We want a robot that lets one doctor look after patients in several hospital wards. A patient walks up and picks a doctor on the screen. The doctor then drives the robot over, talks with the patient, examines them through a small camera on an arm and leaves a printed prescription. We expect to sell about 20 a year. Parts and making should stay under 12,000 euros each. We're a small robotics workshop: there's no money for moulds, and the largest printer we can book takes a 380 mm cube.

It works indoors and gets wiped down with disinfectant. It has to slip in beside a bed where there's no room to turn, so keep it under 480 mm wide and 650 long with the arm put away, and low enough for a 2.1 m door. It should do 0.7 m/s, cross a 10 mm door sill and stay put on a 1 in 12 ramp with the power off. Aim for 45 kg, so two people can lift it into a van. It runs on 25.6 V and should last six hours at an average of 110 W. The screen and stop button belong between 1.1 and 1.8 m up, for people standing.

The camera must get 500 mm out beyond the front of the base, about a metre up, looking down on someone on a couch, with another 0.2 kg of instrument beside it. Anyone must be able to push the arm aside with 50 N at the camera, power on or off. The stop button has to kill all motion but not the call. Check it against the sideways push in IEC 60601-1 too, 15% of its weight at 1.5 m. I'd rather hear about a problem there than find it at the test house.

**Design reasoning**

**Getting in beside a bed**

Sideways travel with no room to turn decides the base. Two driven wheels with castors need two motors fewer, but the robot would have to shunt back and forth beside the bed. I take four 100 mm mecanum wheels, each with its own motor, on a 420 mm wheelbase and 352 mm track.

At 155 rpm the rim does π × 0.1 × 155 / 60 = 0.81 m/s. I expect about 45.8 kg. On a 1 in 12 ramp (4.8°) each wheel then needs 45.8 × 9.81 × sin 4.8° × 0.05 / 4 = 0.5 Nm, and the gearmotor is rated for 2. Its spring-applied brake holds 0.06 Nm × 27 = 1.6 Nm at the wheel without power. A key switch at the back frees the brakes so that staff can push the robot. Each wheel sits on a 12 mm axle in two 6001 bearings, which keeps side loads off the gearhead.

Four wheels on a stiff chassis would leave one in the air on an uneven floor. A pivoting axle would cure that but adds a bearing and lets the tall body rock. Instead each pair hangs on a flat cross leaf, 66 by 4 mm, clamped at its middle. It gives about 80 N/mm at a wheel, so it sinks 1.4 mm under the robot's weight. At the bump stops a wheel is about 4 mm up and carries up to 380 N over a 136 mm lever, and the leaf sees 380 × 136 / 176 = 294 MPa. Mild steel would take a set there, so the leaf is 450 HB wear steel, which yields at about 1,200.

Three lidars, one in the nose and one at each rear corner, watch every direction it can move in, but leave a blind wedge close alongside the front half. Short-range sensors in the nose's sides must cover it before the robot may drive sideways or turn on the spot. Their number, places and wiring have to be worked out.

**One post carries the head and arm**

The shells could carry the head and arm, but then every cover taken off for service would disturb the arm. A welded frame needs a jig and straightening, which 20 a year doesn't repay. I use a bought 40 × 80 aluminium section, 1,359 mm long, standing on a 6 mm aluminium bridge over the battery. Folded sheet-metal ribs and brackets hang on it. Dowels set their height, and nuts in the T-slots hold them.

The shells then cover, and carry only light things such as the speaker, buttons and printer. There are 28 different ones, so moulds are out of the question, and they are printed in PA12 and painted for wiping. The body's walls are 4 mm thick. The printer's 380 mm cube shapes them: the 478 mm skirt is spliced and glued at 505 mm above the floor, and the upper arm's shells, about 404 mm long, lie diagonally. Unglued left and right body shells stand 1.2 mm apart to absorb the scatter of the long folded stays. Other body seams are 0.6 mm, most with lips behind them.

**The arm**

Joint spacings of 58, 352 and 225 mm, and 120 mm from the wrist to the lens, put the camera 755 mm from the swing axis. Hanging straight down, the arm stays inside the base's outline, with its tip 3 mm above the deck.

The level arm, with the extra 0.2 kg, loads the lift joint most: (1.7 × 0.17 + 0.65 × 0.47 + 0.23 × 0.63 + 0.31 × 0.70) × 9.81 = 9.4 Nm. The same sum gives about 2.4 Nm at the elbow and 0.5 at the wrist. Strain-wave joint modules would be compact, but five of them would take a large share of 12,000 euros. Planetary gearmotors are affordable but long. The lift's is 127 mm, and the knuckle is only 62 mm wide, so it can't lie across the joint.

I lay the lift and elbow motors back to back along the upper arm, where they leave 9 mm between them. Each drives its joint through a 2:1 bevel pair.

| Axis | Needs | Rated | Peak |
|---|---|---|---|
| Swing | about 1 Nm, on a ramp | 2.5 | 2.5 |
| Lift | 9.4 Nm | 15 | 22 |
| Elbow | 2.4 Nm | 6.5 | 12 |
| Wrist | 0.5 Nm | 1.8 | 5.2 |
| Head roll | less than the wrist | 1 | 2.9 |

Wrist and roll use the same bus servo, the wrist again through 2:1 bevels. The swing motor hangs upright under the shoulder and drives directly. Its spindle runs in two 6805 bearings 59 mm apart. The level arm's 11 Nm or so makes 190 N on each, against a static rating of about 2,600.

Pushing the arm aside with the power off would meet closed brakes and high gear ratios. So the lift and elbow crown gears are held by friction clutches, set to 22 and 12 Nm, and the swing passes its torque through a tolerance ring that slips at 2.5 Nm, well under the motor's 6. Encoders sit on the joints' output side, so the controller still knows where the arm is after a slip. Every joint has metal stops just beyond its software limits.

The link plates are 6061, laser-cut with bored bearing seats. The yoke and the forearm's spine, which each carry a whole joint on one ear, are 7075, as is the wrist's cheek. The lift, elbow and wrist shafts are turned from 42CrMo4.

**Cables and the stop circuit**

Hollow joints would hide the cables but need larger bearings and gears than these 10 mm shaft ends allow. Four braided loops, 8 to 13 mm thick, run outside instead, gripped where they enter each shell. They cost some motion: with the arm below level, the controller ends the right-hand swing at 40° instead of 62°.

The stop button has two contacts. Each drops one of two relays in series that feed wheels and arm, and the brakes close. Computer, screen and router have their own supply, so the call goes on. The drive boards sit on an aluminium tray that spreads their heat.

**Building and servicing it**

Wheel drives go onto their leaves, and the leaves under the chassis. Battery, bridge and post follow, then ribs, boards and harness, then the front shells. The arm is built and its clutches set on the bench. It hangs on two dowels and takes four M6 screws from behind. Its bundle has one connector, and the swing's motor and encoder each have a lead of their own to unplug, so it comes off without disturbing its setting. The back covers go on last and open the electronics. The noses come off first, without the skirt, and then the tails, once the skirt's back hatch is off. With them off and the strap unscrewed, the battery slides out sideways together with its strap.

**Check against the brief**

- Width: met, 434 mm over the screw caps. Length: met, 588 mm from bumper ribs to charging socket. Door: met, 1,863 mm over the antennas.
- Mass: missed. My estimate is about 45.8 kg against 45, and the first one must be weighed. The chassis plate is 6 mm aluminium, because 4 mm steel is no stiffer (4³ × 210 against 6³ × 70) and would add 0.52 × 0.30 × (0.004 × 7,850 − 0.006 × 2,700) = 2.4 kg. The rest, and what the outriggers, the arm's spring, the side sensors and the instrument's mount add, must come off the steel ribs and the shells' walls; whether those can give that much has to be worked out.
- Speed: met, 0.81 m/s. Ramp: met, 1.6 Nm of brake against 0.5 at each wheel, or 0.7 at two of them if it stands diagonally.
- Sill: the wheel cheeks clear the floor by 16 mm as drawn and 14.6 loaded. Whether the rollers grip well enough to climb 10 mm is to be tested.
- Running time: met with a new pack, 25.6 V × 30 Ah / 110 W = 7.0 h from full to empty. Six hours take 660 of its 768 Wh, so it falls short once 14% of the capacity is gone. The pack must be replaced by then, or be larger.
- Screen and stop button: met. The screen spans 1,285 to 1,595 mm, and the button is at 1,454.
- Reach: met, 564 mm beyond the bumpers looking down, with the lens 1.02 m up. Looking straight ahead, with the wrist turned up, it is 469.
- Payload: met on torque at every joint, but the head has no mount for the instrument yet. The lift's bevel teeth carry about 1,150 N at peak torque on a 7.5 mm face, and that is to be tested.
- Pushing the arm aside: lifting it level against its clutch takes (22 + 9.4) / 0.70 = 45 N, the elbow 42 and the swing 3, so it is met with the arm stretched out, as long as the lift's clutch stays within 15% of its setting. Folding the arm shortens the levers. A swing ring of 10 Nm would need over 50 N once the camera is within 200 mm of the axis. At 2.5 Nm it takes 2.5 / 0.058 = 43 N at the head of the hanging arm, as long as the ring too stays within 15%, and the controller must bar folds that bring the head nearer. On a ramp that leaves 1.5 Nm to speed the arm up. At the lift it is missed with the arm folded: straight up under a hanging forearm it takes (22 + 6.9) / 0.352 = 82 N. A spring must carry most of the arm's weight, so that the lift's clutch and the weight left on it together stay below 50 × 0.352 = 17.6 Nm; its size and place have to be worked out. The controller must bar folds that still take more. Wrist and roll have no clutch, and how they give way is to be tested.
- Stop button: met by the circuit for driven motion and the call. Swing, wrist and roll have no brake, so whether they stay put without power is to be tested.
- IEC 60601-1 push: missed. The test asks 67 N, and the robot tips at 449 × 0.176 / 1.5 = 53 N, less with the arm swung out. Passing from every side needs 450 mm between the wheels both ways. The wheelbase is 420, and a 450 mm track makes the body about 530 mm wide. I keep the size, so each corner needs an outrigger with a castor, folded only while the robot slips in beside a bed; its reach has to be worked out with the arm swung out, and folded it must keep the robot under 480 by 650 mm. For that moment it also carries the standard's no-pushing label, on both sides of the head. It still tips at 53 N then, and the test house has yet to say whether a label will do.
- Disinfectant: the paint is to be tested. The arm's joints have narrow gaps and no seals, so it should be wiped, not sprayed. A wipe doesn't reach into the cable loops' braid, so they need a smooth sleeve instead.
- Price: not costed. Printed shells, a stock post, ordinary gearmotors and shared lift and elbow parts serve it.

**What comes next**

The model that follows has no outriggers, side sensors, arm spring or instrument mount yet, and its cable loops are still braided.

1. Draw the wider stance, the side sensing, the arm's spring, the instrument's mount and the cable loops' smooth sleeves. All five hold up its release.
2. Lighten the ribs and the shells. That holds up only the orders for them.
3. Cost the result.

design.py (build123d, millimetres) builds the pieces and their assembly, and ends with product, the parts list, where each made piece names the folder of its shop programs. Its other words: bodies: what moves as one, the first standing still; joins: how the copies of a body hold; joints: a tree, each at 0 in the pose drawn; stops: copies that meet at the end of a range; couples: gears, screws, belts and cables; rolls: how it runs on the floor; cables: drawn only; order: each copy with the way it comes from, and how far; show: about six seconds of the product at work; along: threaded on before the wire is fixed; yearly: how many are made in a year; spec: the ratings, loads, sizes and flows of such a product; drives: what moves each axis; tools: tool points with their payload. Part 1 of 4:

FILE: design.py
"""A telemedicine robot: mecanum base, column with screen head, and a five-axis examination arm.

x is forward, y to the robot's left, z up. Shells and frame pieces are drawn in the body's frame, arm pieces about their joint.
"""
import math
from collections import defaultdict
from contextlib import contextmanager
from functools import cache

from build123d import *


X, Y, Z = Vector(1, 0, 0), Vector(0, 1, 0), Vector(0, 0, 1)
SIDES = (1, -1)  # left, right

# ---- Body ----
top_z, antenna_z, hem_z = 1711, 1862.7, 42
nose_x, base_length, base_y = 293, 577, 216
tail_x = nose_x - base_length
nose_r, tail_r, column_r, head_r, arch_r = 82, 88, 34, 22, 100
face_x, column_back_x, head_back_x = 92, -70, -77
column_y, head_y = 109, 129
skirt_z, waist_z, waist_back_z, neck_z, jaw_z = 292, 752, 724, 1085, 1172
deck_x, deck_z, slope_angle = 180, 323, 59
bevel, wall = 21, 4
seam, lap, lap_play = 0.3, 8, 0.4  # half a seam's gap; the lips behind the seams
middle_seam = 0.6  # half the gap between left and right shells, which takes up the scatter of the folded stays that space them
band_seam_z, waist_seam_z, neck_seam_z, head_seam_z = 265, 743, 1068, 1332
band_seam_x, deck_seam_x, back_seam_x, skirt_seam_x, skirt_seam_z = -20, 152, -29, -120, 392
splice_z = 505  # the skirt is taller than the printer, so it is spliced and glued here
cap_d, cap_t, cap_sink, cap_pitch, big_cap_d = 14, 1.2, 0.4, 22, 20
grip, shell_m = 5, 3  # a shell's thickness under a screw's head, and the screws' size
limiter_d, limiter_flange_d, limiter_flange_t, limiter_proud = 7.5, 13, 1, 0.2  # the metal sleeves under the back covers' screws; their flanges span the mast's slots
cheek_r, rear_cheek_r, rear_cheek_x, cheek_y, wheel_arch_r = 44, 37, -198, 201, 57
cheek_z = 16  # the cheeks clear a door sill of 10
bumper_pitch, bumper_w, bumper_h, bumper_z = 52.5, 20, 4, 72
slot_z0, slot_z1, slot_y, slot_back_x = 141, 161, 96, 262
rear_slot_z1, rear_slot_x, rear_slot_y = 166, -126, 62
tie_x, tie_z = 0, 243

# ---- Head ----
screen_z, screen_x, screen_w, screen_h, screen_t, screen_rim, vesa = 1440, 82.5, 166, 310, 12, 6, 100
foam_t, foam_gap = 3, 2  # the screen's gasket and the battery's pad are squeezed by a third
grille_z, grille_d, grille_x, slot_w = 1184, 120, 86.5, 5.5
grille_rows = [(54, 0, 9), (41, 0, 38), (24.5, 0, 51), (8.5, 19, 56)]  # height over the middle, from y, to y
eye_z, eye_w, eye_h = 1655, 20, 37
button_x, stop_z, power_z, button_hole = -1, 1454, 1517, 22.3  # 22.3: the IEC 60947-5-1 panel hole
button_plate_z, button_plate_w, button_plate_h = 1480, 50, 122
antenna_xs, antenna_y, antenna_foot_z = (-15, 31), -82, 1683
label_x, label_z, label_d = 20, 1575, 50
holder_x, holder_y, holder_z0, holder_z1 = -158, 55, 992, 1030
pocket_corner = 12
printer_x, printer_l, printer_w, printer_h = -117, 68, 96, 31
speaker_holes = [(y, grille_z + z) for y in (-46, 46) for z in (-46, 46)]
eye_holes = [(y, eye_z) for y in (-21, 21)]

# ---- Running gear: under the shells
wheel_d, wheel_w, wheel_y, front_x, rear_x = 100, 40, 176, 228, -192
axle_z = wheel_d / 2
rollers, roller_d, roller_l = 9, 18, 44
motor_y, motor_d, motor_pilot, motor_pcd, motor_shaft_d, motor_shaft_l = 120, 36, 20, 28, 8, 20
block_w, block_l, motor_plate_t, block_bolt, block_screw_x, block_screw_z = 50, 28, 4, 19, 17, 22
axle_d, axle_l, axle_set_z = 12, 66, 17
chassis_z, chassis_t, chassis_y = 85, 6, 152
floor_z = chassis_z + chassis_t
block_top_z = axle_z + block_w / 2
leaf_w, leaf_t, saddle_y, saddle_bolt, damper_y, damper_t = 66, 4, 40, (25, 30), 100, 8
saddle_z = block_top_z + leaf_t
lidar_z, lidar_d, lidar_h, lidar_pcd = 117, 76, 41, 56
front_lidar, rear_lidar = (245, 0), (-218, 148)
front_spacers = [(x, s * 55) for x in (218, 254) for s in SIDES]
rear_spacers = [(x, s * 70) for x in (-245, -175) for s in SIDES]
battery_x, battery_l, battery_w, battery_h, strap_y, strap_w = -15, 166, 198, 160, 118, 40

# ---- Frame: under the shells
sheet_t, thin_t, stand_off = 3, 2, 7.5
post_w, post_xs, post_y, bridge_z, bridge_t = 20, (88, -112), 118, 275, 6
bridge_top_z = bridge_z + bridge_t
mast_x, mast_d, mast_w, mast_top_z, slot_pitch, slot_lip, slot_depth = 8, 40, 80, 1640, 40, 4.3, 12.2
mast_front, mast_back, mast_slot_y = mast_x + mast_d / 2, mast_x - mast_d / 2, slot_pitch / 2
dowel_d, dowel_seat, dowel_fit, dowel_slip, mast_dowel_pitch = 4, 3.98, 4.02, 4.1, 30  # its holes: reamed tight, reamed to slide, and drilled
rib_h, rib_x, deck_rib_x = 46, 7, 45
deck_rib_z, skirt_rib_z, column_rib_z, head_rib_zs = 323, 582, 885, (1185, 1387)
deck_rib_y, skirt_rib_y, column_rib_y, head_rib_y = 195, 134, column_y - stand_off, 118
stay_x, stay_z, stay_post_zs = 118, 98, (126, 144)
tail_stay_x, tail_stay_w, tail_stay_y, tail_stay_bolt_y, hatch_screw_z = -197, 26, 190, 100, 319
tab_z, tab_y, shelf_tab_x = 104, 11, -181
apron_z, apron_y = 590, 60
back_screw_zs = {"skirt": 670, "column": 945, "lower head": 1270, "upper head": 1450}
gusset_zs, gusset_xs, gusset_y = (312, 360), (-60, 5), 58
computer_x, fan_at, hub_z, router_z = -148, (-150, 96), 1120, 1550
tray_z, tray_w, tray_h, board_t, board_lift = 470, 270, 170, 1.6, 10
power_board, motor_board, board_margin = (200, 80), (128, 76), 4.5
power_board_z, motor_board_y, motor_board_z = 430, 67, 515
# Plugs on the boards, from each board's middle
power_plugs = {"battery": (72, -30), "frame": (93, -2), "charger": (14, -33), "wheel drives": (73, 31), "arm drives": (88, 20), "power button": (-10, 33), "stop": (14, 33), "key switch": (15, 4),
               "wheel link": (26, 8), "arm link": (15, 19), "computer": (-34, -22), "screen": (-63, -21), "router": (-52, -21), "fan": (-58, -31), "hub": (-82, -22)}
drive_plugs = {"supply": (57, 12), "usb": (-52, -12)}
wheel_plugs, wheel_link = {"rear right": (-42, 31), "front right": (-16, 31), "front left": (10, 31), "rear left": (36, 31)}, (30, -32)
arm_plugs = {"swing": (-42, 31), "swing encoder": (-24, 31), "harness": (12, 30), "link": (44, 31)}
bridge_row, heat_pad = (-10, 14), (96, 20, 9)  # the middle of a board's four H-bridges, and the pad behind them, which is squeezed by 1
standoff_hole, clinch_hole = 4.2, 8.7
clip_w, clip_lift, front_way_y, rear_way, way_d = 42, 9, 54, (-146, 17), 20  # cable clips, and the cable ways in the chassis
bridge_ways = {"Rear": (-165, -118, -112, -74, 10), "Front": (72, 92, -60, 60, 8)}  # x from, x to, y from, y to, radius
stud_at, connector_z = (-115, 414), 796  # the frame's ground stud on the tray: y, z; the arm's connector on the mast
socket_y, socket_z = 30, 205  # in the tail: the charging socket on the left, the key switch that frees the wheels on the right

# ---- Arm ----
swing_x, shoulder_z, lift_offset, upper_length, fore_length = 106, 1049, 58, 352, 225
swing_angle, lift_angle, elbow_angle, wrist_angle = -23, 45, -71, 67
swing_range, lift_range, elbow_range, wrist_range, roll_range = (-62, 55), (-90, 60), (-110, 110), (-90, 90), (-90, 90)
overrun = 0.5  # each joint has metal stops, so many degrees beyond the controller's limits
plate_front_x, plate_t, bracket_t = 81, 6, 4
mount_y, cover_screw_zs = 50, (940, 1053)
mount_z, mount_pitch, mast_bolt_pitch = 997, 78, 100
cover_y, cover_z0, cover_knee_z, cover_z1, housing_r = 62, 858, 928, 1090, 28
interference, drive_fit, slip = 0.01, 0.04, 0.02  # tight at a bearing's ring, tight in a link's ear, and the play of a sliding fit
hub_r, yoke_z0, yoke_z1, yoke_front, spindle_d = 24, 1020, 1072, 28, 25
swing_motor_z, top_block_t, swing_bolt_y, swing_dowel_y = 993, 10, 18, 11
swing_stop_z, swing_stop_t, swing_stop_y, swing_stop_bolt_y = 1046, 10, 30, 25
swing_hub_d, swing_hub_l, ring_bore, collar_d = 14.5, 15, 16, 27.5
swing_bolt_zs = (999, 1013, 1077)
clamp_x, clamp_zs, slit_w, boss_d, yoke_r = 20, (-9, 8), 1.5, 28.5, 3
arm_wall, arm_y, knuckle_r = 2.2, 31, 26
ear_y, ear_t, ear_r = 21, 6, 16
crown_bore, rotor_bore, clutch_r, friction_t, pressure_t, spring_h, clutch_nut_h, clutch_thread_y = 14, 12, 18.5, 1, 2, 1.65, 7, 5.5
paddle_x, paddle_r, notch_r, lift_pin_d, lift_pin_seat, lift_pin_x = 47, 22.5, 1.5, 5, 4.98, 19.5
side_y, side_t, motor_block_x, motor_block_t, motor_block_h = 23, 5, 24.5, 24.5, 38
motor_block_screw_x, motor_block_screw_z, motor_screw_sink, thrust_t, needle_xs = 38, 10, 4.5, 1, (24.7, 35.8)
motor_block_dowel_x, dowel_l, dowel_in, dowel_play, block_dowel_depth = 29, 10, 6, 1, 5  # the arm's dowels, and the play in the slot that the second of a pair has
arm_cap_x, encoder_screws = 20, [(19, -6), (19, 6)]
shell_play = 0.8  # at the elbow the screw holes of the upper arm's shells are slots, for the scatter of so long a print
knuckle_screw_x, knuckle_screw_y, knuckle_grip = 16, 7, 5.5
crown_teeth, pinion_teeth, big_module, small_module = 30, 15, 1.5, 1
upper_glands, fore_gland_x, wrist_glands, roll_gland_at = (54, 262), 50, (7, -8), (58, -18)
sleeves, bite = {"shoulder": 13, "elbow": 10, "camera": 11, "boot": 12.5, "roll": 8}, 0.8  # the loops, and by how much their holes squeeze them
grommet_wall, lead_slit, bundle_d = 1.5, 5, 9
# Limb sections: x, y from, y to, z from, z to, chamfer
upper_rows = [(0, -arm_y, arm_y, -knuckle_r, knuckle_r, 3), (42, -arm_y, arm_y, -28.5, 28.5, 3), (64, -arm_y, arm_y, -28, 28, 10), (268, -arm_y, arm_y, -28, 28, 10),
              (290, -arm_y, arm_y, -29, 30, 3), (322, -arm_y, arm_y, -knuckle_r, knuckle_r + 1, 3), (upper_length, -arm_y, arm_y, -knuckle_r, knuckle_r, 3)]
fore_rows = [(31.5, -30, 30, -7, 7, 2), (37.5, -30, 30, -19.5, 20, 3), (60, -30, 30, -19.5, 26, 4), (90, -30, 30, -31, 28, 5), (112, -30, 30, -31, 40, 5),
             (174, -30, 30, -30, 40, 5), (184, -30, 30, -26, 34, 5), (194, -30, 30, -22, 24, 4), (200, -30, 24, -21, 22, 3), (fore_length, -30, 24, -20, 20, 3)]
wrist_rows = [(24, -30, 31.5, -16.5, 16.5, 5), (29, -31, 31.5, -17.5, 17.5, 5), (78, -31, 31.5, -17.5, 17.5, 5)]
head_rows = [(80, -34, 34, -16.5, 16.5, 3), (84, -36, 36, -18, 18, 3), (136, -36, 36, -18, 18, 3), (146, -27, 27, -13.5, 13.5, 3)]
fore_spacer_x, wrist_block_x, wrist_block_us = 62, 168, (-16, 22.5)
steady_x, steady_t, steady_screw_z, wrist_pinion_back, wrist_pin_d, wrist_pin_y = 193, 6, 8, 25, 2.5, -1
steady_dowel_in, steady_dowel_fit = 4.5, 3.02
fore_screws = {1: [(72, 16), (160, 28)], -1: [(100, -16), (160, -21)]}  # x, and z of the plate's edge
servo_block_t, servo_screws, horn_pcd = 10, [(u, v) for u in (17, 27) for v in (-9, 9)], 11
flange_y, flange_pcd, cheek_plate_t, wrist_r = 25, 22, 3, 23
roll_y, roll_block_x, roll_screw_z = 4, 65, 9.5
stop_pin_d, stop_pin_seat, stop_pin_slip, wrist_stop_r, wrist_encoder_y, wrist_encoder_screw_x = 3, 2.98, 3.1, 12, 8.5, -15
roll_stop_h, roll_step_x, roll_step_bore, roll_pin_z, roll_pin_r = 3.5, 1.65, 27, 12.5, 3
lens_d, probe_d = 26, 15
lens_at, probe_at, sleeve_at, head_screw_at, head_floor_z = (120, 13), (124, -18), (98, 20), (90, -9), -14.5
head_hub_x, head_hub_ports = 94.5, {"arm": 1, "camera": -8, "thermometer": -17}

# ---- Threads and standard parts ----
PITCH = {2: 0.4, 2.5: 0.45, 3: 0.5, 4: 0.7, 5: 0.8, 6: 1, 8: 1.25}
CLEAR = {2: 2.4, 2.5: 2.9, 3: 3.4, 4: 4.5, 5: 5.5, 6: 6.6, 8: 9}
BUTTON = {3: (5.7, 1.65), 4: (7.6, 2.2), 5: (9.5, 2.75), 6: (10.5, 3.3)}
SOCKET = {2: 3.8, 2.5: 4.5, 3: 5.5, 4: 7, 5: 8.5, 6: 10, 8: 13}
PAN = {2.2: (4.2, 1.8), 2.9: (5.5, 2.4), 3: (5.6, 2.4), 3.5: (6.6, 2.9)}
BEARINGS = {"6001": (12, 28, 8), "6805": (25, 37, 7), "6803": (17, 26, 5), "F6800": (10, 19, 5), "F688": (8, 16, 5), "F696": (6, 15, 5)}
NEEDLES = (12, 16, 10)  # HK1210


# ======== Sketches and features that many pieces share ========

def outline(points):
    """A face in XY through points (x, y), or (x, y, radius) at a rounded corner."""
    spots, corners = [Vector(*p[:2]) for p in points], []
    for k, (point, here) in enumerate(zip(points, spots)):
        if len(point) < 3:
            corners.append([here])
            continue
        back, on = (spots[k - 1] - here).normalized(), (spots[(k + 1) % len(spots)] - here).normalized()
        half, r = math.radians(back.get_angle(on)) / 2, point[2]
        corners.append([here + back * r / math.tan(half), here + (back + on).normalized() * (r / math.sin(half) - r), here + on * r / math.tan(half)])
    edges = []
    for corner, following in zip(corners, corners[1:] + corners[:1]):
        if len(corner) == 3:
            edges.append(Edge.make_three_point_arc(*corner))
        if (following[0] - corner[-1]).length > 1e-6:
            edges.append(Edge.make_line(corner[-1], following[0]))
    face = Face(Wire(edges))
    return face if face.normal_at().Z > 0 else -face


def mirrored(half):
    """An outline's points from those of its +x half."""
    return half + [(-p[0], *p[1:]) for p in half[::-1]]


def oblong(x0, x1, y0, y1, r=0):
    return outline([(x, y, r) if r else (x, y) for x, y in ((x0, y0), (x1, y0), (x1, y1), (x0, y1))])


def octagon(length, width, corner):
    x, y = length / 2, width / 2
    return outline(mirrored([(x - corner, -y), (x, corner - y), (x, y - corner), (x - corner, y)]))


def inset(face, by):
    return Face(face.outer_wire().offset_2d(-by)) if by else face


def folded(points, t, r=None):
    """The section of a sheet folded square along its middle line, with inside radius r."""
    r, line, sides = r or t, [Vector(*p) for p in points], {1: [], -1: []}
    ways = [(b - a).normalized() for a, b in zip(line, line[1:])]
    for k, here in enumerate(line):
        before, after = ways[max(k - 1, 0)], ways[min(k, len(ways) - 1)]
        turn = before.cross(after).Z
        out = Z.cross(before + after if turn else before) * t / 2
        for side, found in sides.items():
            spot = here + out * side
            found.append((spot.X, spot.Y, r if turn * side > 0 else r + t) if turn else (spot.X, spot.Y))
    return outline(sides[1] + sides[-1][::-1])


def prism(face, axis, start, end):
    """A sketch extruded along an axis. The sketch lies in (y, z) for X, in (x, z) for Y and in (x, y) for Z."""
    plane = Plane.YZ if axis is X else Plane.XZ if axis is Y else Plane.XY
    return Solid.extrude(Pos(axis * start) * (plane * face), axis * (end - start))


def box(x0, x1, y0, y1, z0, z1):
    return Solid.make_box(abs(x1 - x0), abs(y1 - y0), abs(z1 - z0), Plane((min(x0, x1), min(y0, y1), min(z0, z1))))


def rod(start, way, d, length):
    return Solid.make_cylinder(d / 2, length, Plane(start, z_dir=way))


def turned(profile):
    """A profile of (radius, z) revolved about Z."""
    return Solid.revolve(Plane.XZ * outline(profile), 360, Axis.Z)


def at(point, way=Z, across=None):
    """A place with its z along way."""
    return Location(Plane(point, x_dir=across, z_dir=way))


def circle(pcd, count, first=0):
    return [(pcd / 2 * math.cos(a), pcd / 2 * math.sin(a)) for a in (math.radians(first + 360 * k / count) for k in range(count))]


def cut(*tools):
    add(list(tools), mode=Mode.SUBTRACT)


def keep(tool):
    add(tool, mode=Mode.INTERSECT)


def drill(points, way, d, depth):
    cut(*(rod(p, way, d, depth) for p in points))


def tap(points, way, m, depth):
    """Blind tapped holes: the thread, the core hole under it and the drill's point."""
    core, floor = (m - PITCH[m]) / 2, depth + 2 * PITCH[m]
    hole = turned([(0, 0), (m / 2, 0), (m / 2, depth), (core, depth), (core, floor), (0, floor + core * math.tan(math.radians(31)))])
    cut(*(at(p, way) * hole for p in points))


def ream(points, way, d, depth):
    """Blind holes for dowels, with the drill's point."""
    hole = turned([(0, 0), (d / 2, 0), (d / 2, depth), (0, depth + d / 2 * math.tan(math.radians(31)))])
    cut(*(at(p, way) * hole for p in points))


def slot_hole(point, way, along, d, depth, play):
    """A hole that is drawn out along one way."""
    cut(at(point, way, along) * prism(oblong(-(d + play) / 2, (d + play) / 2, -d / 2, d / 2, d / 2), Z, 0, depth))


def countersink(points, way, m, depth):
    """Clearance holes for ISO 10642 screws."""
    head, r = 1.12 * m, CLEAR[m] / 2
    hole = turned([(0, 0), (head, 0), (r, head - r), (r, depth), (0, depth)])
    cut(*(at(p, way) * hole for p in points))


def countersunk_slot(point, way, along, m, depth, play):
    """The same, drawn out along one way."""
    head, r = 1.12 * m, CLEAR[m] / 2
    countersink([Vector(point) + along * s * play / 2 for s in SIDES], way, m, depth)
    cut(at(point, way, along) * prism(outline(mirrored([(head, 0), (r, head - r), (r, depth)])), X, -play / 2, play / 2))


def pair(z):
    return z - cap_pitch / 2, z + cap_pitch / 2


def fixings(spots, within, m=shell_m, cap=cap_d):
    """Screw bosses in a shell, each (where it bears on the frame, the way out, the place of its cap), with counterbore and cap seat."""
    for foot, way, _ in spots:
        add(rod(foot, way, 1.85 * BUTTON[m][0], 100) & within)
    for foot, way, top in spots:
        cut(rod(foot, way, CLEAR[m], grip + 1), rod(Vector(foot) + way * grip, way, BUTTON[m][0] + 1, 100))
        cut(top * rod((0, 0, 0), Z, cap + 0.4, 3))


def on_skin(point, normal):
    """The place of a cap, let into the surface."""
    normal = Vector(normal).normalized()
    return at(Vector(point) - normal * cap_sink, normal)


# ======== The body's skin ========

@cache
def front_view():
    return outline(mirrored([(base_y, -40), (base_y, skirt_z, 150), (column_y, waist_z, 150), (column_y, neck_z, 80), (head_y, jaw_z, 120), (head_y, top_z, arch_r)]))


@cache
def side_view():
    toe = deck_x + deck_z / math.tan(math.radians(slope_angle))
    return outline([(-400, -60), (toe, -60), (toe, 0), (deck_x, deck_z, 36), (face_x, deck_z, 58), (face_x, 1800), (-400, 1800)])


@cache
def back_view():
    """How far the back lies behind x = 0, over the height."""
    return outline([(-50, 0), (-tail_x, 0), (-tail_x, skirt_z, 70), (-column_back_x, waist_back_z, 90), (-column_back_x, neck_seam_z + 6, 30), (-head_back_x, neck_seam_z + 36, 30), (-head_back_x, top_z), (-50, top_z)])


@cache
def plan_view():
    return outline([(tail_x, -base_y, tail_r), (nose_x, -base_y, nose_r), (nose_x, base_y, nose_r), (tail_x, base_y, tail_r)])


def reach(view, z):
    return max(v.X for v in view.outer_wire().intersect(Axis((0, z, 0), X)).vertices())


def corner_r(z):
    """The radius of the back's upright corners."""
    ramp = lambda z0, z1: min(max((z - z0) / (z1 - z0), 0), 1)
    return tail_r + (column_r - tail_r) * ramp(skirt_z, waist_back_z) + (head_r - column_r) * ramp(neck_seam_z, neck_seam_z + 40)


def flank(x, z):
    """The half width of the body at x and z."""
    r = corner_r(z)
    return reach(front_view(), z) - r + math.sqrt(r * r - min(x + reach(back_view(), z) - r, 0) ** 2)


def side_spots(side, x, zs, frame_y):
    return [((x, side * frame_y, z), Y * side, on_skin((x, side * flank(x, z), z), (flank(x - 0.5, z) - flank(x + 0.5, z), side, flank(x, z - 0.5) - flank(x, z + 0.5)))) for z in zs]


def front_spots(x, ys, zs):
    way = X if x > 0 else -X
    return [((x - way.X * stand_off, y, z), way, on_skin((x, y, z), way)) for y in ys for z in zs]


def back_spots(z):
    """Screws in the back"""
    depth = lambda z: reach(back_view(), z)
    return [((mast_back, y, z), -X, on_skin((-depth(z), y, z), (-1, 0, depth(z - 0.5) - depth(z + 0.5)))) for y in (mast_slot_y, -mast_slot_y)]


def back_fixings(z, within):
    """Bosses on the mast, with seats for the compression limiters."""
    fixings(back_spots(z), within, 5)
    feet = [foot for foot, *_ in back_spots(z)]
    drill(feet, -X, limiter_d - 0.1, grip)
    drill(feet, -X, limiter_flange_d + 0.4, limiter_flange_t)
    drill([Vector(foot) - X * grip for foot in feet], X, BUTTON[5][0] + 1, limiter_proud)


def nose_spots(s): return side_spots(s, stay_x, pair(stay_z), base_y - stand_off) + front_spots(nose_x, [s * tab_y], [tab_z])
def tie_spots(s): return side_spots(s, tie_x, [tie_z], base_y - stand_off)
def tail_spots(s): return side_spots(s, shelf_tab_x, [tab_z - 3], base_y - stand_off) + front_spots(tail_x, [s * tab_y], [tab_z])
def lower_skirt_spots(s): return side_spots(s, deck_rib_x, pair(deck_rib_z), deck_rib_y)
def upper_skirt_spots(s): return side_spots(s, rib_x, pair(skirt_rib_z), skirt_rib_y) + front_spots(face_x, [s * apron_y], pair(apron_z))
def hatch_spots(s): return side_spots(s, tail_stay_x, pair(hatch_screw_z), tail_stay_y)
def rib_spots(z, y): return [spot for s in SIDES for spot in side_spots(s, rib_x, pair(z), y)]


@cache
def skin(depth):
    """The body ahead of its back covers, as a solid that lies so far under the surface."""
    band_top = 274
    with BuildPart() as body:
        add(prism(inset(front_view(), depth), X, -150, 350))
        cut(box(-500, 500, -500, 500, -100, band_top))
        add(prism(inset(plan_view(), depth), Z, 0, band_top))
        keep(prism(inset(side_view(), depth), Y, -300, 300))
        front = [f for f in body.faces() if abs(f.center().Y) < 1 and abs(f.normal_at().Y) < 1e-3 and f.center().X > face_x - depth - 1 and f.center().Z > slot_z1]
        edges = [e for f in front for e in f.edges()]
        chamfer([e for e in edges if sum(e.is_same(other) for other in edges) == 1], bevel - depth * (2 - math.sqrt(2)))
    return body.part


@cache
def layer(outer, inner):
    return skin(outer) - skin(inner)


@cache
def back_skin(z0, z1, depth):
    """The back between two heights: a loft through level sections with rounded corners."""
    width, length, count = inset(front_view(), depth), inset(back_view(), depth), round((z1 - z0) / 14)
    sections = []
    for z in (z0 + (z1 - z0) * k / count for k in range(count + 1)):
        y, x, r = reach(width, z), -reach(length, z), corner_r(z) - depth
        sections.append(Pos(0, 0, z) * outline([(-10, -y), (-10, y), (x, y, r), (x, -y, r)]).outer_wire())
    return Solid.make_loft(sections)


def ahead(shift, far=400):
    """All that lies ahead of the back covers' seam, shifted forward."""
    line = [(skirt_seam_x + shift, 200), (skirt_seam_x + shift, skirt_seam_z, 300), (back_seam_x + shift, waist_seam_z), (back_seam_x + shift, 1800)]
    return prism(outline(line + [(far, 1800), (far, 200)]), Y, -300, 300)


def lip(root, tongue):
    """A lip behind a seam: fast to the panel inside root, and reaching under its neighbour inside tongue."""
    add(layer(wall - 1, wall + 3) & root)
    add(layer(wall + lap_play, wall + 3) & tongue)


def top_lip(x0, x1, y0, y1, z):
    lip(box(x0, x1, y0, y1, z - lap, z - seam), box(x0, x1, y0, y1, z - lap / 2, z + lap))


def back_lip(y0, y1, z0, z1):
    span = box(-200, 200, y0, y1, z0, z1)
    lip((ahead(seam) - ahead(lap, 500)) & span, (ahead(-lap + 1) - ahead(lap / 2, 500)) & span)


def middle_lip(x0, z0, z1):
    lip(box(x0, 400, middle_seam, lap, z0, z1), box(x0, 400, -lap, lap / 2, z0, z1))


def cheek(x, r, way, side):
    """A wheel's cheek: a pad with a rounded rim, which flares into the hem toward the middle."""
    view = outline([(x + way * r, cheek_z, r - 10), (x + way * r, axle_z + r, r), (x - way * 90, axle_z + r), (x - way * 90, hem_z), (x - way * 62, hem_z, 60), (x - way * 20, cheek_z, r)])
    pad = prism(view, Y, side * cheek_y, side * base_y)
    return pad.fillet(6, [e for e in pad.faces().sort_by(Axis.Y)[-1 if side > 0 else 0].edges() if (x - e.center().X) * way < 85])


def nose(side):
    """Half of the nose: lidar slot, wheel cheek and bumper ribs."""
    with BuildPart() as p:
        zone = outline([(band_seam_x + seam, hem_z), (400, hem_z), (400, 340), (deck_seam_x + seam, 340), (deck_seam_x + seam, band_seam_z - seam), (band_seam_x + seam, band_seam_z - seam)])
        add(layer(0, wall) & prism(zone, Y, 0, side * 300))
        add(skin(1) & box(slot_back_x - 3, 400, 0, side * (slot_y + 28), slot_z0 - 12, slot_z1 + 4))
        flare = [Pos(x, 0, 0) * (Plane.YZ * oblong(-y, y, z, slot_z1)).outer_wire() for x, y, z in ((slot_back_x, slot_y - 16, slot_z0 + 2), (280, slot_y + 6, slot_z0 + 2), (297, slot_y + 28, slot_z0 - 9))]
        cut(Solid.make_loft(flare, ruled=True), rod((*front_lidar, lidar_z), Z, lidar_d + 3, slot_z1 - lidar_z))
        cut(rod((front_x, side * (wheel_y - wheel_w / 2 - 4), axle_z), Y * side, 2 * wheel_arch_r, cheek_y - wheel_y + wheel_w / 2 + 4) & box(0, 400, -300, 300, 0, axle_z + cheek_r - 2))
        add(cheek(front_x, cheek_r, 1, side))
        for y in (side * k * bumper_pitch for k in range(3)):
            rib = prism(outline([(y - bumper_w / 2, hem_z), (y + bumper_w / 2, hem_z), (y + bumper_w / 2, bumper_z + bumper_w / 2, bumper_w / 2), (y - bumper_w / 2, bumper_z + bumper_w / 2, bumper_w / 2)]), X, nose_x - 2, nose_x + bumper_h)
            add(rib.fillet(bumper_h - 0.5, [e for e in rib.faces().sort_by(Axis.X)[-1].edges() if e.center().Z > hem_z + 1]))
        keep(box(-100, 400, side * middle_seam, side * 300, 0, 400))
        if side > 0:
            middle_lip(deck_x, slot_z1 + 20, deck_z - 30)
        fixings(nose_spots(side), skin(1) & box(0, 400, side * 1, side * 300, 0, 300))
        fixings(tie_spots(side), skin(1), cap=big_cap_d)
    return p.part


def tail(side):
    """Half of the rear band, with the lidar slot across its corner."""
    with BuildPart() as p:
        add(layer(0, wall) & box(-400, band_seam_x - seam, side * middle_seam, side * 300, 0, band_seam_z - seam))
        cut(box(-400, 0, -300, 300, -1, hem_z))
        add(cheek(rear_cheek_x, rear_cheek_r, -1, side))
        corner = lambda grow: outline([(rear_slot_x + grow + 30, side * (base_y + 30)), (-400, side * (base_y + 30)), (tail_x - 30, side * (rear_slot_y - grow - 30))])
        add(prism(inset(plan_view(), 1) - inset(plan_view(), 18), Z, slot_z0 - 9, rear_slot_z1 + 4) & prism(corner(16), Z, 100, 200))
        cut(prism(corner(0), Z, slot_z0 + 2, rear_slot_z1))
        ramp = Solid.make_loft([Pos(0, 0, z) * inset(plan_view(), by).outer_wire() for z, by in ((slot_z0 - 6, -1), (slot_z0 + 3, 14))], ruled=True)
        cut(prism(corner(0), Z, slot_z0 - 6, slot_z0 + 3) - ramp)
        top_lip(-400, skirt_seam_x - 6, side * 2, side * 300, band_seam_z)
        lip(box(band_seam_x - lap, band_seam_x - seam, side * 150, side * 300, 110, tie_z - 24), box(band_seam_x - lap / 2, band_seam_x + lap, side * 150, side * 300, 110, tie_z - 24))
        inner = base_y - stand_off
        add(box(band_seam_x - 14, band_seam_x - 1, side * (inner - 4), side * (base_y - 2), tie_z - 10, tie_z + 10))  # the tab that the nose is screwed to
        add(box(band_seam_x - 14, tie_x + 10, side * (inner - 8), side * inner, tie_z - 10, tie_z + 10))
        drill([(tie_x, side * inner, tie_z)], Y * -side, shell_m + 1, 8)
        fixings(tail_spots(side), skin(1) & box(-400, 0, side * 1, side * 300, 0, 300))
        drill([(tail_x - 1, side * socket_y, socket_z)], X, 16.3, 10)
    return p.part


def lower_skirt(side):
    """Its lower lips reach behind nose and tail, so that those come off without it."""
    with BuildPart() as p:
        add(layer(0, wall) & ahead(seam) & box(-200, deck_seam_x - seam, side * middle_seam, side * 300, band_seam_z + seam, splice_z))
        top_lip(-62, 200, side * 12, side * 300, splice_z)
        x0, x1, z = skirt_seam_x + 10, deck_seam_x - 14, band_seam_z
        lip(box(x0, x1, 0, side * 300, z + seam, z + lap), box(x0, x1, 0, side * 300, z - lap + 2, z + lap / 2))  # short enough for the battery's strap to pass under it
        lip(box(deck_seam_x - lap, deck_seam_x - seam, side * 12, side * 185, 300, 340), box(deck_seam_x - lap / 2, deck_seam_x + lap, side * 12, side * 185, 300, 340))
        back_lip(0, side * 300, band_seam_z + 30, splice_z - 12)
        if side > 0:
            middle_lip(0, deck_z + 65, splice_z - 12)
        fixings(lower_skirt_spots(side), skin(1))
    return p.part


def upper_skirt(side):
    with BuildPart() as p:
        add(layer(0, wall) & ahead(seam) & box(-200, 200, side * middle_seam, side * 300, splice_z, waist_seam_z - seam))
        top_lip(back_seam_x + 12, 200, side * 12, side * 300, waist_seam_z)
        back_lip(0, side * 300, splice_z + 12, waist_seam_z - 12)
        if side > 0:
            middle_lip(0, splice_z + 12, waist_seam_z - 12)
        fixings(upper_skirt_spots(side), skin(1))
    return p.part


def back_cover(z0, z1):
    """The wall of a back cover."""
    return (back_skin(z0 - 2, z1 + 2, 0) - back_skin(z0 - 3, z1 + 3, wall) - ahead(-seam)) & box(-400, 0, -300, 300, z0, z1)


def splice_flange(z0, z1):
    """The flange by which the parts of the hatch are glued"""
    y, x, r = reach(front_view(), splice_z), -reach(back_view(), splice_z), corner_r(splice_z)
    ring = lambda by: outline([(0, by - y), (0, y - by), (x + by, y - by, r - by), (x + by, by - y, r - by)])
    return prism((ring(2.5) - ring(15)) & oblong(-400, -104, -300, 300), Z, z0, z1)


def lower_hatch(side):
    """Half of the lower part of the skirt's back, which is the access panel for the electronics."""
    with BuildPart() as p:
        add(back_cover(band_seam_z + seam, splice_z))
        add(splice_flange(splice_z - 2, splice_z))
        keep(box(-400, 0, 0, side * 300, 0, 600))
        fixings(hatch_spots(side), back_skin(skirt_z - 10, 370, 2))
    return p.part


def make_left_nose(): return nose(1)
def make_right_nose(): return nose(-1)
def make_left_tail(): return tail(1)
def make_right_tail(): return tail(-1)
def make_left_lower_skirt(): return lower_skirt(1)
def make_right_lower_skirt(): return lower_skirt(-1)
def make_left_upper_skirt(): return upper_skirt(1)
def make_right_upper_skirt(): return upper_skirt(-1)
def make_left_lower_hatch(): return lower_hatch(1)
def make_right_lower_hatch(): return lower_hatch(-1)


def make_upper_hatch():
    with BuildPart() as p:
        add(back_cover(splice_z, waist_seam_z - seam))
        add(splice_flange(splice_z, splice_z + 2))
        z = back_screw_zs["skirt"]
        back_fixings(z, back_skin(z - 28, z + 28, 2))
        cut(*(prism(oblong(-45, 45, z - 2, z + 2, 2), X, -200, -90) for z in range(560, 621, 12)))  # vents
    return p.part


def shoulder_outline(grow=0):
    return inset(outline(mirrored([(38, cover_z0, 8), (cover_y, cover_knee_z, 20), (cover_y, cover_z1, 30)])), -grow)


def make_column():
    with BuildPart() as p:
        add(layer(0, wall) & box(back_seam_x + seam, 200, -300, 300, waist_seam_z + seam, neck_seam_z - seam))
        cut(prism(shoulder_outline(0.8), X, 60, 120))
        back_lip(-300, 300, waist_seam_z + 12, neck_seam_z - 12)
        for s in SIDES:
            top_lip(back_seam_x + 12, 200, s * (cover_y + 6), s * 300, neck_seam_z)
        fixings(rib_spots(column_rib_z, column_rib_y), skin(1))
    return p.part


def make_column_back():
    """The column's back, with the holder that carries the prescription printer."""
    with BuildPart() as p:
        add(back_cover(waist_seam_z + seam, neck_seam_z - seam))
        root = column_back_x + 2
        holder = prism(outline([(root, holder_z1), (holder_x, holder_z1), (holder_x, holder_z0), (column_back_x - 1, holder_z0, 20), (column_back_x - 1, holder_z0 - 22), (root, holder_z0 - 22)]), Y, -holder_y, holder_y)
        add(holder & prism(oblong(holder_x, 0, -holder_y, holder_y, 10), Z, 900, 1100))
        add(prism(oblong(root - 1, root + 1.5, -holder_y + 12, holder_y - 12), Z, holder_z0, holder_z1))
        floor = holder_z1 - printer_h - 2
        cut(prism(Pos(printer_x, 0) * octagon(printer_l + 1, printer_w + 1, pocket_corner), Z, floor, holder_z1 + 1))
        countersink([(printer_x - 10, s * 30, holder_z0) for s in SIDES], Z, 3, 8)
        drill([(printer_x, -20, floor + 12)], X, 12, 60)
        z = back_screw_zs["column"]
        back_fixings(z, box(column_back_x + 1, 0, -50, 50, z - 20, z + 20))
    return p.part


@cache
def face_panel():
    """The front of the head: screen window, speaker dish with its grille, camera window, button plate and antenna notch."""
    with BuildPart() as p:
        add(layer(0, wall) & box(back_seam_x + seam, 200, -300, 300, neck_seam_z + seam, 1800))
        cut(prism(shoulder_outline(0.8), X, 60, 120))
        inside, w, z0, z1 = screen_x + foam_gap, screen_w / 2, screen_z - screen_h / 2, screen_z + screen_h / 2
        add(box(inside, face_x - 1, -w - 10, w + 10, z0 - 10, z1 + 10))
        add(prism(outline(mirrored([(74, grille_z - 76, 70), (w + 8, z0)])), X, inside, face_x - 1))
        section = lambda x, face: Pos(x, 0, 0) * (Plane.YZ * face).outer_wire()
        cut(Solid.make_loft([section(x, oblong(-w - k, w + k, z0 - k / 4, z1 + k, 3 + k)) for x, k in ((inside - 1, 0), (inside + 2, 0), (face_x + 1, 5))], ruled=True))
        cut(Solid.make_loft([section(grille_x + 1, outline(mirrored([(62, grille_z - 63, 61), (63, z0 + 5)]))), section(face_x + 0.5, outline(mirrored([(66, grille_z - 71, 65), (w + 2, z0 + 5)])))], ruled=True))
        drill([(grille_x, 0, grille_z)], X, grille_d, 5)
        spans = [(grille_z + s * z, span) for z, y0, y1 in grille_rows for s in SIDES for span in ([(y0, y1), (-y1, -y0)] if y0 else [(-y1, y1)])]
        cut(*(prism(oblong(y0, y1, z - slot_w / 2, z + slot_w / 2, slot_w / 2), X, 80, 95) for z, (y0, y1) in spans))
        cut(rod((80, 0, grille_z), X, 30, 15) - rod((80, 0, grille_z), X, 23, 15) - box(79, 96, -3, 3, grille_z - 20, grille_z + 20) - box(79, 96, -20, 20, grille_z - 2.5, grille_z + 2.5))
        drill([(80, s * 4.5, grille_z + 4) for s in SIDES], X, 4.5, 15)
        add([rod((inside - 8, y, z), X, 8, 9) for y, z in speaker_holes] + [rod((face_x - 12, y, z), X, 7, 9) for y, z in eye_holes])
        drill([(inside - 8, y, z) for y, z in speaker_holes] + [(face_x - 12, y, z) for y, z in eye_holes], X, 2.3, 8.5)
        cut(prism(oblong(-eye_w / 2, eye_w / 2, eye_z - eye_h / 2, eye_z + eye_h / 2, eye_w / 2), X, 80, 95))
        x0, x1 = antenna_xs[0] - 11, antenna_xs[1] + 11
        add(skin(1) & box(x0 - 2, x1 + 3, -300, antenna_y + 16, antenna_foot_z - 4, top_z))
        cut(prism(oblong(x0, x1, -200, antenna_y + 12, 8), Z, antenna_foot_z, top_z + 1))
        drill([(x, antenna_y, antenna_foot_z + 1) for x in antenna_xs], -Z, 10.2, 12)
        cut(prism(button_plate_outline(0.4), Y, -head_y - 1, -head_y + 1))
        drill([(button_x, -head_y, z) for z in (stop_z, power_z)], Y, button_hole, 10)
    return p.part


def button_plate_outline(grow=0):
    w, h = button_plate_w / 2 + grow, button_plate_h / 2 + grow
    return oblong(button_x - w, button_x + w, button_plate_z - h, button_plate_z + h, 3)


def make_button_plate():
    with BuildPart() as p:
        add(prism(button_plate_outline(), Y, -head_y - 0.5, -head_y + 1))
        drill([(button_x, -head_y - 1, z) for z in (stop_z, power_z)], Y, button_hole, 5)
    return p.part


def make_lower_head():
    with BuildPart() as p:
        add(face_panel() & box(-100, 200, -300, 300, 0, head_seam_z - seam))
        back_lip(-300, 300, neck_seam_z + 45, head_seam_z - 12)
        for s in SIDES:
            top_lip(back_seam_x + 12, 200, s * (screen_w / 2 + 14), s * 300, head_seam_z)
        fixings(rib_spots(head_rib_zs[0], head_rib_y), skin(1))
    return p.part


def make_upper_head():
    with BuildPart() as p:
        add(face_panel() & box(-100, 200, -300, 300, head_seam_z + seam, 1800))
        back_lip(-300, 300, head_seam_z + 12, top_z - 45)
        back_lip(-55, 55, top_z - 30, top_z)
        fixings(rib_spots(head_rib_zs[1], head_rib_y), skin(1))
    return p.part


def make_lower_head_back():
    with BuildPart() as p:
        add(back_cover(neck_seam_z + seam, head_seam_z - seam))
        z = back_screw_zs["lower head"]
        back_fixings(z, box(head_back_x + 1, 0, -50, 50, z - 20, z + 20))
    return p.part


def make_upper_head_back():
    def hood(depth):
        body = prism(inset(front_view(), depth), X, head_back_x + depth, 0) & box(-100, 1, -300, 300, head_seam_z - 10, 1800)
        return body.fillet(head_r - depth, [e for e in body.faces().sort_by(Axis.X)[0].edges() if e.center().Z > head_seam_z])
    with BuildPart() as p:
        add(hood(0) - hood(wall))
        keep(box(-100, back_seam_x - seam, -300, 300, head_seam_z + seam, 1800))
        z = back_screw_zs["upper head"]
        back_fixings(z, box(head_back_x + 1, 0, -50, 50, z - 20, z + 20))
    return p.part


def make_screen_gasket():
    with BuildPart() as p:
        with BuildSketch():
            RectangleRounded(screen_w + 2 * screen_rim, screen_h + 2 * screen_rim, 3)
            RectangleRounded(screen_w, screen_h, 3, mode=Mode.SUBTRACT)
        extrude(amount=foam_t)
    return p.part


# ======== Running gear and frame ========
# A wheel drive's own z is its axle, outward from the motor's face; its y is up.

block_bolts = [(x, y) for x in (-block_bolt, block_bolt) for y in (-block_bolt, block_bolt)]
block_end = motor_plate_t + block_l
block_screws = [(s * block_screw_x, side * (motor_y + block_screw_z)) for s in SIDES for side in SIDES]
saddle_bolts = [(u * saddle_bolt[0], v * saddle_bolt[1]) for u in SIDES for v in SIDES]
motor_holes = circle(motor_pcd, 4, 45)
posts = [(x, s * post_y) for x in post_xs for s in SIDES]
strap_screws = [(battery_x + dx, s * strap_y) for dx in (-12, 12) for s in SIDES]
strap_side, strap_foot = battery_w / 2 + 2.5 + thin_t / 2, floor_z + 1.5 * thin_t
strap_line = mirrored([(strap_y + 10, strap_foot), (strap_side, strap_foot), (strap_side, strap_foot + battery_h + foam_gap)])
gusset_screws = [(x, s * gusset_y) for x in gusset_xs for s in SIDES]
computer_screws = [(computer_x + dx, s * 62) for dx in (-45, 45) for s in SIDES]
stay_front = post_xs[0] + post_w / 2 + sheet_t
chassis_ways = [(x, s * y) for x, y in ((stay_front + clip_lift, front_way_y), rear_way) for s in SIDES]
fan_screws = [(fan_at[0] + d, fan_at[1] + d) for d in (-20, 20)]
carriers = {mast_front: (deck_rib_z, apron_z, mount_z, screen_z), mast_back: (skirt_rib_z, column_rib_z, *head_rib_zs)}
mount_zs, mast_bolt_zs = ([mount_z + s * pitch / 2 for s in (-1, 1)] for pitch in (mount_pitch, mast_bolt_pitch))


def mast_dowels(x, *zs):
    """Each rib and bracket hangs on two dowels, which give it its height and hold it level."""
    return [(x, 0, z + s * mast_dowel_pitch / 2) for z in zs for s in SIDES]


def lidar_screws(x, y):
    return [(x + u, y + v) for u, v in circle(lidar_pcd, 3)]


def board_holes(size):
    return [(u * (size[0] / 2 - board_margin), v * (size[1] / 2 - board_margin)) for u in ((1, 0, -1) if size[0] > 150 else SIDES) for v in SIDES]


boards = [("Power board", power_board, 0, power_board_z), ("Wheel board", motor_board, -motor_board_y, motor_board_z), ("Arm board", motor_board, motor_board_y, motor_board_z)]
standoffs = [(y + u, z + v) for _, size, y, z in boards for u, v in board_holes(size)]
tray_screws = [(s * mast_slot_y, tray_z + dz) for s in SIDES for dz in (-60, 60)]


def make_bearing_block():
    """Two 6001 bearings in one bore, between a lip and the motor plate."""
    with BuildPart() as p:
        with BuildSketch(Plane.XY.offset(motor_plate_t)):
            Rectangle(block_w, block_w)
        extrude(amount=block_l)
        r = BEARINGS["6001"][1] / 2
        cut(turned([(0, motor_plate_t), (r + 0.4, motor_plate_t), (r, motor_plate_t + 0.4), (r, block_end - 2), (r - 1.5, block_end - 2), (r - 1.5, block_end), (0, block_end)]))
        tap([(x, y, motor_plate_t) for x, y in block_bolts], Z, 4, 10)
        tap([(s * block_screw_x, block_w / 2, block_screw_z) for s in SIDES], -Y, 6, 14)
        drill([(0, -block_w / 2, axle_set_z)], Y, 7, 14)
    return p.part


def make_motor_plate():
    with BuildPart() as p:
        with BuildSketch():
            RectangleRounded(block_w, block_w - 1, 2)
            Circle(motor_pilot / 2 + 0.1, mode=Mode.SUBTRACT)
            with Locations(block_bolts):
                Circle(CLEAR[4] / 2, mode=Mode.SUBTRACT)
        extrude(amount=motor_plate_t)
        countersink([(x, y, motor_plate_t) for x, y in motor_holes], -Z, 3, motor_plate_t)
    return p.part


def make_axle():
    """Bored for the motor's shaft, with a collar between the bearings and a flat for the wheel."""
    seat, r, start, width = (axle_d + interference) / 2, (axle_d - slip) / 2, motor_plate_t + 0.3, BEARINGS["6001"][2]
    with BuildPart() as p:
        add(turned([(0, start), (seat - 0.5, start), (seat, start + 0.5), (seat, motor_plate_t + width), (9, motor_plate_t + width), (9, block_end - 2 - width), (seat, block_end - 2 - width),
                    (seat, block_end - 2), (r, block_end - 1.5), (r, axle_l - 0.5), (r - 0.5, axle_l), (0, axle_l)]))
        motor_bore(start, motor_shaft_l + 1.5)
        tap([(0, 0, axle_l)], -Z, 6, 13)
        drill([(0, -10, axle_set_z)], Y, 5, 10)
        cut(box(-r, r, r - 1, r + 1, block_end + 6, axle_l))
    return p.part


def motor_bore(z0, z1):
    """A reamed bore for a gearmotor's shaft, with the pilot hole's end under it."""
    r, pilot = motor_shaft_d / 2, motor_shaft_d / 2 - 0.1
    cut(turned([(0, z0), (r, z0), (r, z1), (pilot, z1), (pilot, z1 + 1), (0, z1 + 1 + pilot * math.tan(math.radians(31)))]))


def make_axle_leaf():
    """Clamped at its middle, it springs each of its two wheels at 80 N/mm, so that all four bear on an uneven floor. The heads of the blocks' screws are its bump stops."""
    with BuildPart() as p:
        with BuildSketch(Plane.XY.offset(block_top_z)):
            RectangleRounded(leaf_w, 2 * chassis_y, 6)
            with Locations(block_screws + saddle_bolts):
                Circle(CLEAR[6] / 2, mode=Mode.SUBTRACT)
        extrude(amount=leaf_t)
    return p.part


def make_axle_saddle():
    with BuildPart() as p:
        with BuildSketch(Plane.XY.offset(saddle_z)):
            RectangleRounded(leaf_w, 2 * saddle_y, 4)
            with Locations(saddle_bolts):
                Circle(CLEAR[6] / 2, mode=Mode.SUBTRACT)
        extrude(amount=chassis_z - saddle_z)
    return p.part


def make_chassis():
    """The floor plate, with a tab turned up at each end for the shells."""
    front, rear, mid, top = nose_x - stand_off - chassis_t / 2, tail_x + stand_off + chassis_t / 2, chassis_z + chassis_t / 2, tab_z + 12
    with BuildPart() as p:
        add(prism(folded([(rear, top), (rear, mid), (front, mid), (front, top)], chassis_t, 1.5 * chassis_t), Y, -chassis_y, chassis_y))
        half = [(rear - 10, 24), (rear + 18, 24, 3), (rear + 18, chassis_y, 12), (front - 18, chassis_y, 12), (front - 18, 24, 3), (front + 10, 24)]
        keep(prism(outline(half + [(x, -y, *r) for x, y, *r in half[::-1]]), Z, 0, 200))
        clinched = [(axle + x, y) for axle in (front_x, rear_x) for x, y in saddle_bolts]
        for spots, d in ((posts, CLEAR[6]), (clinched, clinch_hole), (front_spacers + rear_spacers, CLEAR[4]), (strap_screws, 4), (chassis_ways, way_d)):
            drill([(x, y, chassis_z) for x, y in spots], Z, d, chassis_t)
        drill([(x, s * tab_y, tab_z) for x in (front - 3, rear - 3) for s in SIDES], X, shell_m, 6)
    return p.part


def make_front_lidar_shelf():
    with BuildPart() as p:
        add(prism(oblong(208, 278, -66, 66, 6), Z, lidar_z - sheet_t, lidar_z))
        drill([(x, y, lidar_z) for x, y in front_spacers], -Z, CLEAR[4], sheet_t)
        drill([(x, y, lidar_z) for x, y in lidar_screws(*front_lidar)], -Z, CLEAR[3], sheet_t)
    return p.part

def make_rear_lidar_shelf():
    y, mid = base_y - stand_off - sheet_t / 2, lidar_z - sheet_t / 2
    with BuildPart() as p:
        add(prism(folded([(-y, tab_z - 13), (-y, mid), (y, mid), (y, tab_z - 13)], sheet_t), X, -256, shelf_tab_x + 16))
        half = [(shelf_tab_x - 15, y + 5), (shelf_tab_x - 15, 186, 3), (-236, 186, 12), (-255, 150, 12)]
        keep(prism(outline([(0, y + 5)] + half + [(x, -v, *r) for x, v, *r in half[::-1]] + [(0, -y - 5)]), Z, 0, 200))
        cut(prism(oblong(-234, -186, -52, 52, 10), Z, 0, 200))
        drill([(x, v, lidar_z) for x, v in rear_spacers], -Z, CLEAR[4], sheet_t)
        drill([(x, s * v, lidar_z) for s in SIDES for x, v in lidar_screws(*rear_lidar)], -Z, CLEAR[3], sheet_t)
        drill([(shelf_tab_x, s * y - 3, tab_z - 3) for s in SIDES], Y, shell_m, 6)
    return p.part


def make_battery_tray():
    """Its lips guide the pack, which slides out sideways between the posts and under the skirt."""
    half, mid = battery_l / 2 + 2.5 + thin_t / 2, floor_z + thin_t / 2
    with BuildPart() as p:
        add(prism(folded([(battery_x - half, floor_z + 24), (battery_x - half, mid), (battery_x + half, mid), (battery_x + half, floor_z + 24)], thin_t), Y, -strap_y - 12, strap_y + 12))
        half = [(battery_x - 100, 96), (battery_x - 70, 96, 3), (battery_x - 40, strap_y + 11, 6), (battery_x + 40, strap_y + 11, 6), (battery_x + 70, 96, 3), (battery_x + 100, 96)]
        keep(prism(outline(half + [(x, -y, *r) for x, y, *r in half[::-1]]), Z, 0, 200))
        drill([(x, y, floor_z) for x, y in strap_screws], Z, CLEAR[4], thin_t)
    return p.part


def make_battery_strap():
    with BuildPart() as p:
        add(prism(folded(strap_line, thin_t), X, battery_x - strap_w / 2, battery_x + strap_w / 2))
        drill([(x, v, floor_z) for x, v in strap_screws], Z, CLEAR[4], 3 * thin_t)
    return p.part


def make_post():
    with BuildPart() as p:
        with BuildSketch():
            Rectangle(post_w, post_w)
        extrude(amount=bridge_z - floor_z)
        tap([(0, 0, 0)], Z, 6, 16)
        tap([(0, 0, bridge_z - floor_z)], -Z, 6, 16)
        tap([(post_w / 2, 0, z - floor_z) for z in stay_post_zs], -X, 5, 11)
    return p.part


def make_base_stay():
    """Ties the front posts together and carries the nose."""
    web, y, (low, high) = post_xs[0] + post_w / 2 + sheet_t / 2, base_y - stand_off - sheet_t / 2, pair(stay_z)
    with BuildPart() as p:
        add(prism(folded([(stay_x + 11, -y), (web, -y), (web, y), (stay_x + 11, y)], sheet_t), Z, 0, 200))
        keep(prism(outline(mirrored([(chassis_y + 4, stay_post_zs[0] - 11, 6), (chassis_y + 22, low - 11, 6), (y + 5, low - 11), (y + 5, high + 11), (y - 22, high + 11, 6), (chassis_y - 6, stay_post_zs[1] + 11, 6)])), X, 0, 200))
        drill([(web - 3, s * post_y, z) for s in SIDES for z in stay_post_zs], X, CLEAR[5], 6)
        drill([(stay_x, s * y - 3, z) for s in SIDES for z in pair(stay_z)], Y, shell_m, 6)
    return p.part


def make_bridge():
    """Spans the battery, and carries the mast, the computer and the fan."""
    with BuildPart() as p:
        add(prism(oblong(-212, post_xs[0] + 12, -post_y - 12, post_y + 12, 10), Z, bridge_z, bridge_top_z))
        for spots, d in ((posts, CLEAR[6]), ([(mast_x, s * mast_slot_y) for s in SIDES], CLEAR[8]), (gusset_screws + [(tail_stay_x, s * tail_stay_bolt_y) for s in SIDES], 5), (computer_screws + fan_screws, 4), ([fan_at], 46)):
            drill([(x, y, bridge_z) for x, y in spots], Z, d, bridge_t)
        cut(*(prism(oblong(*way), Z, bridge_z, bridge_top_z) for way in bridge_ways.values()))
    return p.part


def make_tail_stay():
    """A strip under the bridge's end, whose ends are turned up and tapped for the hatch."""
    y, mid, top = tail_stay_y - sheet_t / 2, bridge_z - sheet_t / 2, pair(hatch_screw_z)[1] + 10
    with BuildPart() as p:
        add(prism(folded([(-y, top), (-y, mid), (y, mid), (y, top)], sheet_t), X, tail_stay_x - tail_stay_w / 2, tail_stay_x + tail_stay_w / 2))
        drill([(tail_stay_x, s * tail_stay_bolt_y, bridge_z) for s in SIDES], -Z, CLEAR[5], sheet_t)
        drill([(u, v, bridge_z) for u, v in computer_screws if u < computer_x], -Z, CLEAR[5], sheet_t)
        drill([(tail_stay_x, s * y - 3, z) for s in SIDES for z in pair(hatch_screw_z)], Y, shell_m, 6)
    return p.part


def make_mast():
    """A 40 x 80 section with six 8 mm T-slots, tapped M8 at its foot, and reamed for the dowels between the slots."""
    slot = outline(mirrored([(4.1, 1), (4.1, -slot_lip), (9, -slot_lip), (9, -6.5), (4.5, -slot_depth)]))
    mouths = [(s * mast_d / 2, y, -s * 90) for s in SIDES for y in (-mast_slot_y, mast_slot_y)] + [(0, mast_w / 2, 0), (0, -mast_w / 2, 180)]
    with BuildPart() as p:
        with BuildSketch():
            RectangleRounded(mast_d, mast_w, 4)
            add([Pos(x, y) * Rot(0, 0, turn) * slot for x, y, turn in mouths], mode=Mode.SUBTRACT)
            add(outline(mirrored([(4, -12.5), (16, -7), (16, 7), (4, 12.5)])), mode=Mode.SUBTRACT)
            with GridLocations(1, slot_pitch, 1, 2):
                Circle(3.4, mode=Mode.SUBTRACT)
        extrude(amount=mast_top_z - bridge_top_z)
        drill([(0, s * mast_slot_y, 0) for s in SIDES], Z, 8, 22)
        for x, zs in carriers.items():
            drill(mast_dowels(x - mast_x, *(z - bridge_top_z for z in zs)), X * math.copysign(1, mast_x - x), dowel_seat, 6)
    return p.part


def gusset(side):
    y, foot = mast_w / 2 + sheet_t / 2, bridge_top_z + sheet_t / 2
    with BuildPart() as p:
        add(prism(folded([(side * y, gusset_zs[1] + 20), (side * y, foot), (side * (gusset_y + 11), foot)], sheet_t), X, gusset_xs[0] - 20, mast_front))
        keep(prism(outline([(gusset_xs[0] - 14, 270), (mast_front - 4, 270), (mast_front - 4, gusset_zs[1] + 14, 5), (mast_x - 14, gusset_zs[1] + 14, 5), (gusset_xs[0] - 14, bridge_top_z + 22, 5)]), Y, -100, 100))
        drill([(mast_x, side * y - 3, z) for z in gusset_zs], Y, CLEAR[5], 6)
        drill([(x, side * gusset_y, bridge_top_z) for x in gusset_xs], Z, CLEAR[5], sheet_t)
    return p.part


def make_left_gusset(): return gusset(1)
def make_right_gusset(): return gusset(-1)


def rib(web_x, screw_x, face_y):
    """A strip across the mast whose ends are turned forward and tapped for the shells."""
    web, y = web_x + sheet_t / 2, face_y - sheet_t / 2
    with BuildPart() as p:
        add(prism(folded([(screw_x + 10, -y), (web, -y), (web, y), (screw_x + 10, y)], sheet_t), Z, -rib_h / 2, rib_h / 2))
        drill([(web_x, s * mast_slot_y, 0) for s in SIDES], X, CLEAR[5], sheet_t)
        drill(mast_dowels(web_x, 0), X, dowel_slip, sheet_t)
        drill([(screw_x, s * y - 3, z) for s in SIDES for z in pair(0)], Y, shell_m, 6)
        cut(*(prism(oblong(*sorted((s * 48, s * (face_y - 22))), -11, 11, 11), X, web_x, web_x + sheet_t) for s in SIDES))
    return p.part


def make_deck_rib(): return rib(mast_front, deck_rib_x, deck_rib_y)
def make_skirt_rib(): return rib(mast_back - sheet_t, rib_x, skirt_rib_y)
def make_column_rib(): return rib(mast_back - sheet_t, rib_x, column_rib_y)
def make_head_rib(): return rib(mast_back - sheet_t, rib_x, head_rib_y)


def hat(front_x, half_w, half_h, t):
    """A top-hat bracket on the mast's front, with the holes for its dowels."""
    web, leg, flange = mast_front + t / 2, 30 + t / 2, front_x - t / 2
    return prism(folded([(flange, -half_w), (flange, -leg), (web, -leg), (web, leg), (flange, leg), (flange, half_w)], t), Z, -half_h, half_h) - [
        rod(spot, X, dowel_slip, t) for spot in mast_dowels(mast_front, 0)]


def make_apron_bracket():
    with BuildPart() as p:
        add(hat(face_x - stand_off, apron_y + 11, rib_h / 2, sheet_t))
        drill([(mast_front, s * mast_slot_y, 0) for s in SIDES], X, CLEAR[5], sheet_t)
        drill([(face_x, s * apron_y, z) for s in SIDES for z in pair(0)], -X, shell_m, 12)
    return p.part


def make_screen_bracket():
    """Carries the screen by its VESA 100 holes."""
    with BuildPart() as p:
        add(hat(screen_x - screen_t, vesa / 2 + 11, vesa / 2 + 11, thin_t))
        drill([(mast_front, s * mast_slot_y, z) for s in SIDES for z in (-35, 35)], X, CLEAR[5], thin_t)
        drill([(screen_x - screen_t, s * vesa / 2, v * vesa / 2) for s in SIDES for v in SIDES], -X, CLEAR[4], thin_t)
    return p.part


def make_shoulder_bracket():
    front = plate_front_x - plate_t
    with BuildPart() as p:
        add(Pos(0, 0, mount_z) * hat(front, mount_y + 11, mast_bolt_pitch / 2 + 12, bracket_t))
        drill([(mast_front, s * mast_slot_y, z) for s in SIDES for z in mast_bolt_zs], X, CLEAR[6], bracket_t)
        drill([(front, y, z) for y, z in mount_bolts], -X, CLEAR[6], bracket_t)
        drill([(front, y, z) for y, z in mount_dowels], -X, dowel_slip, bracket_t)
    return p.part
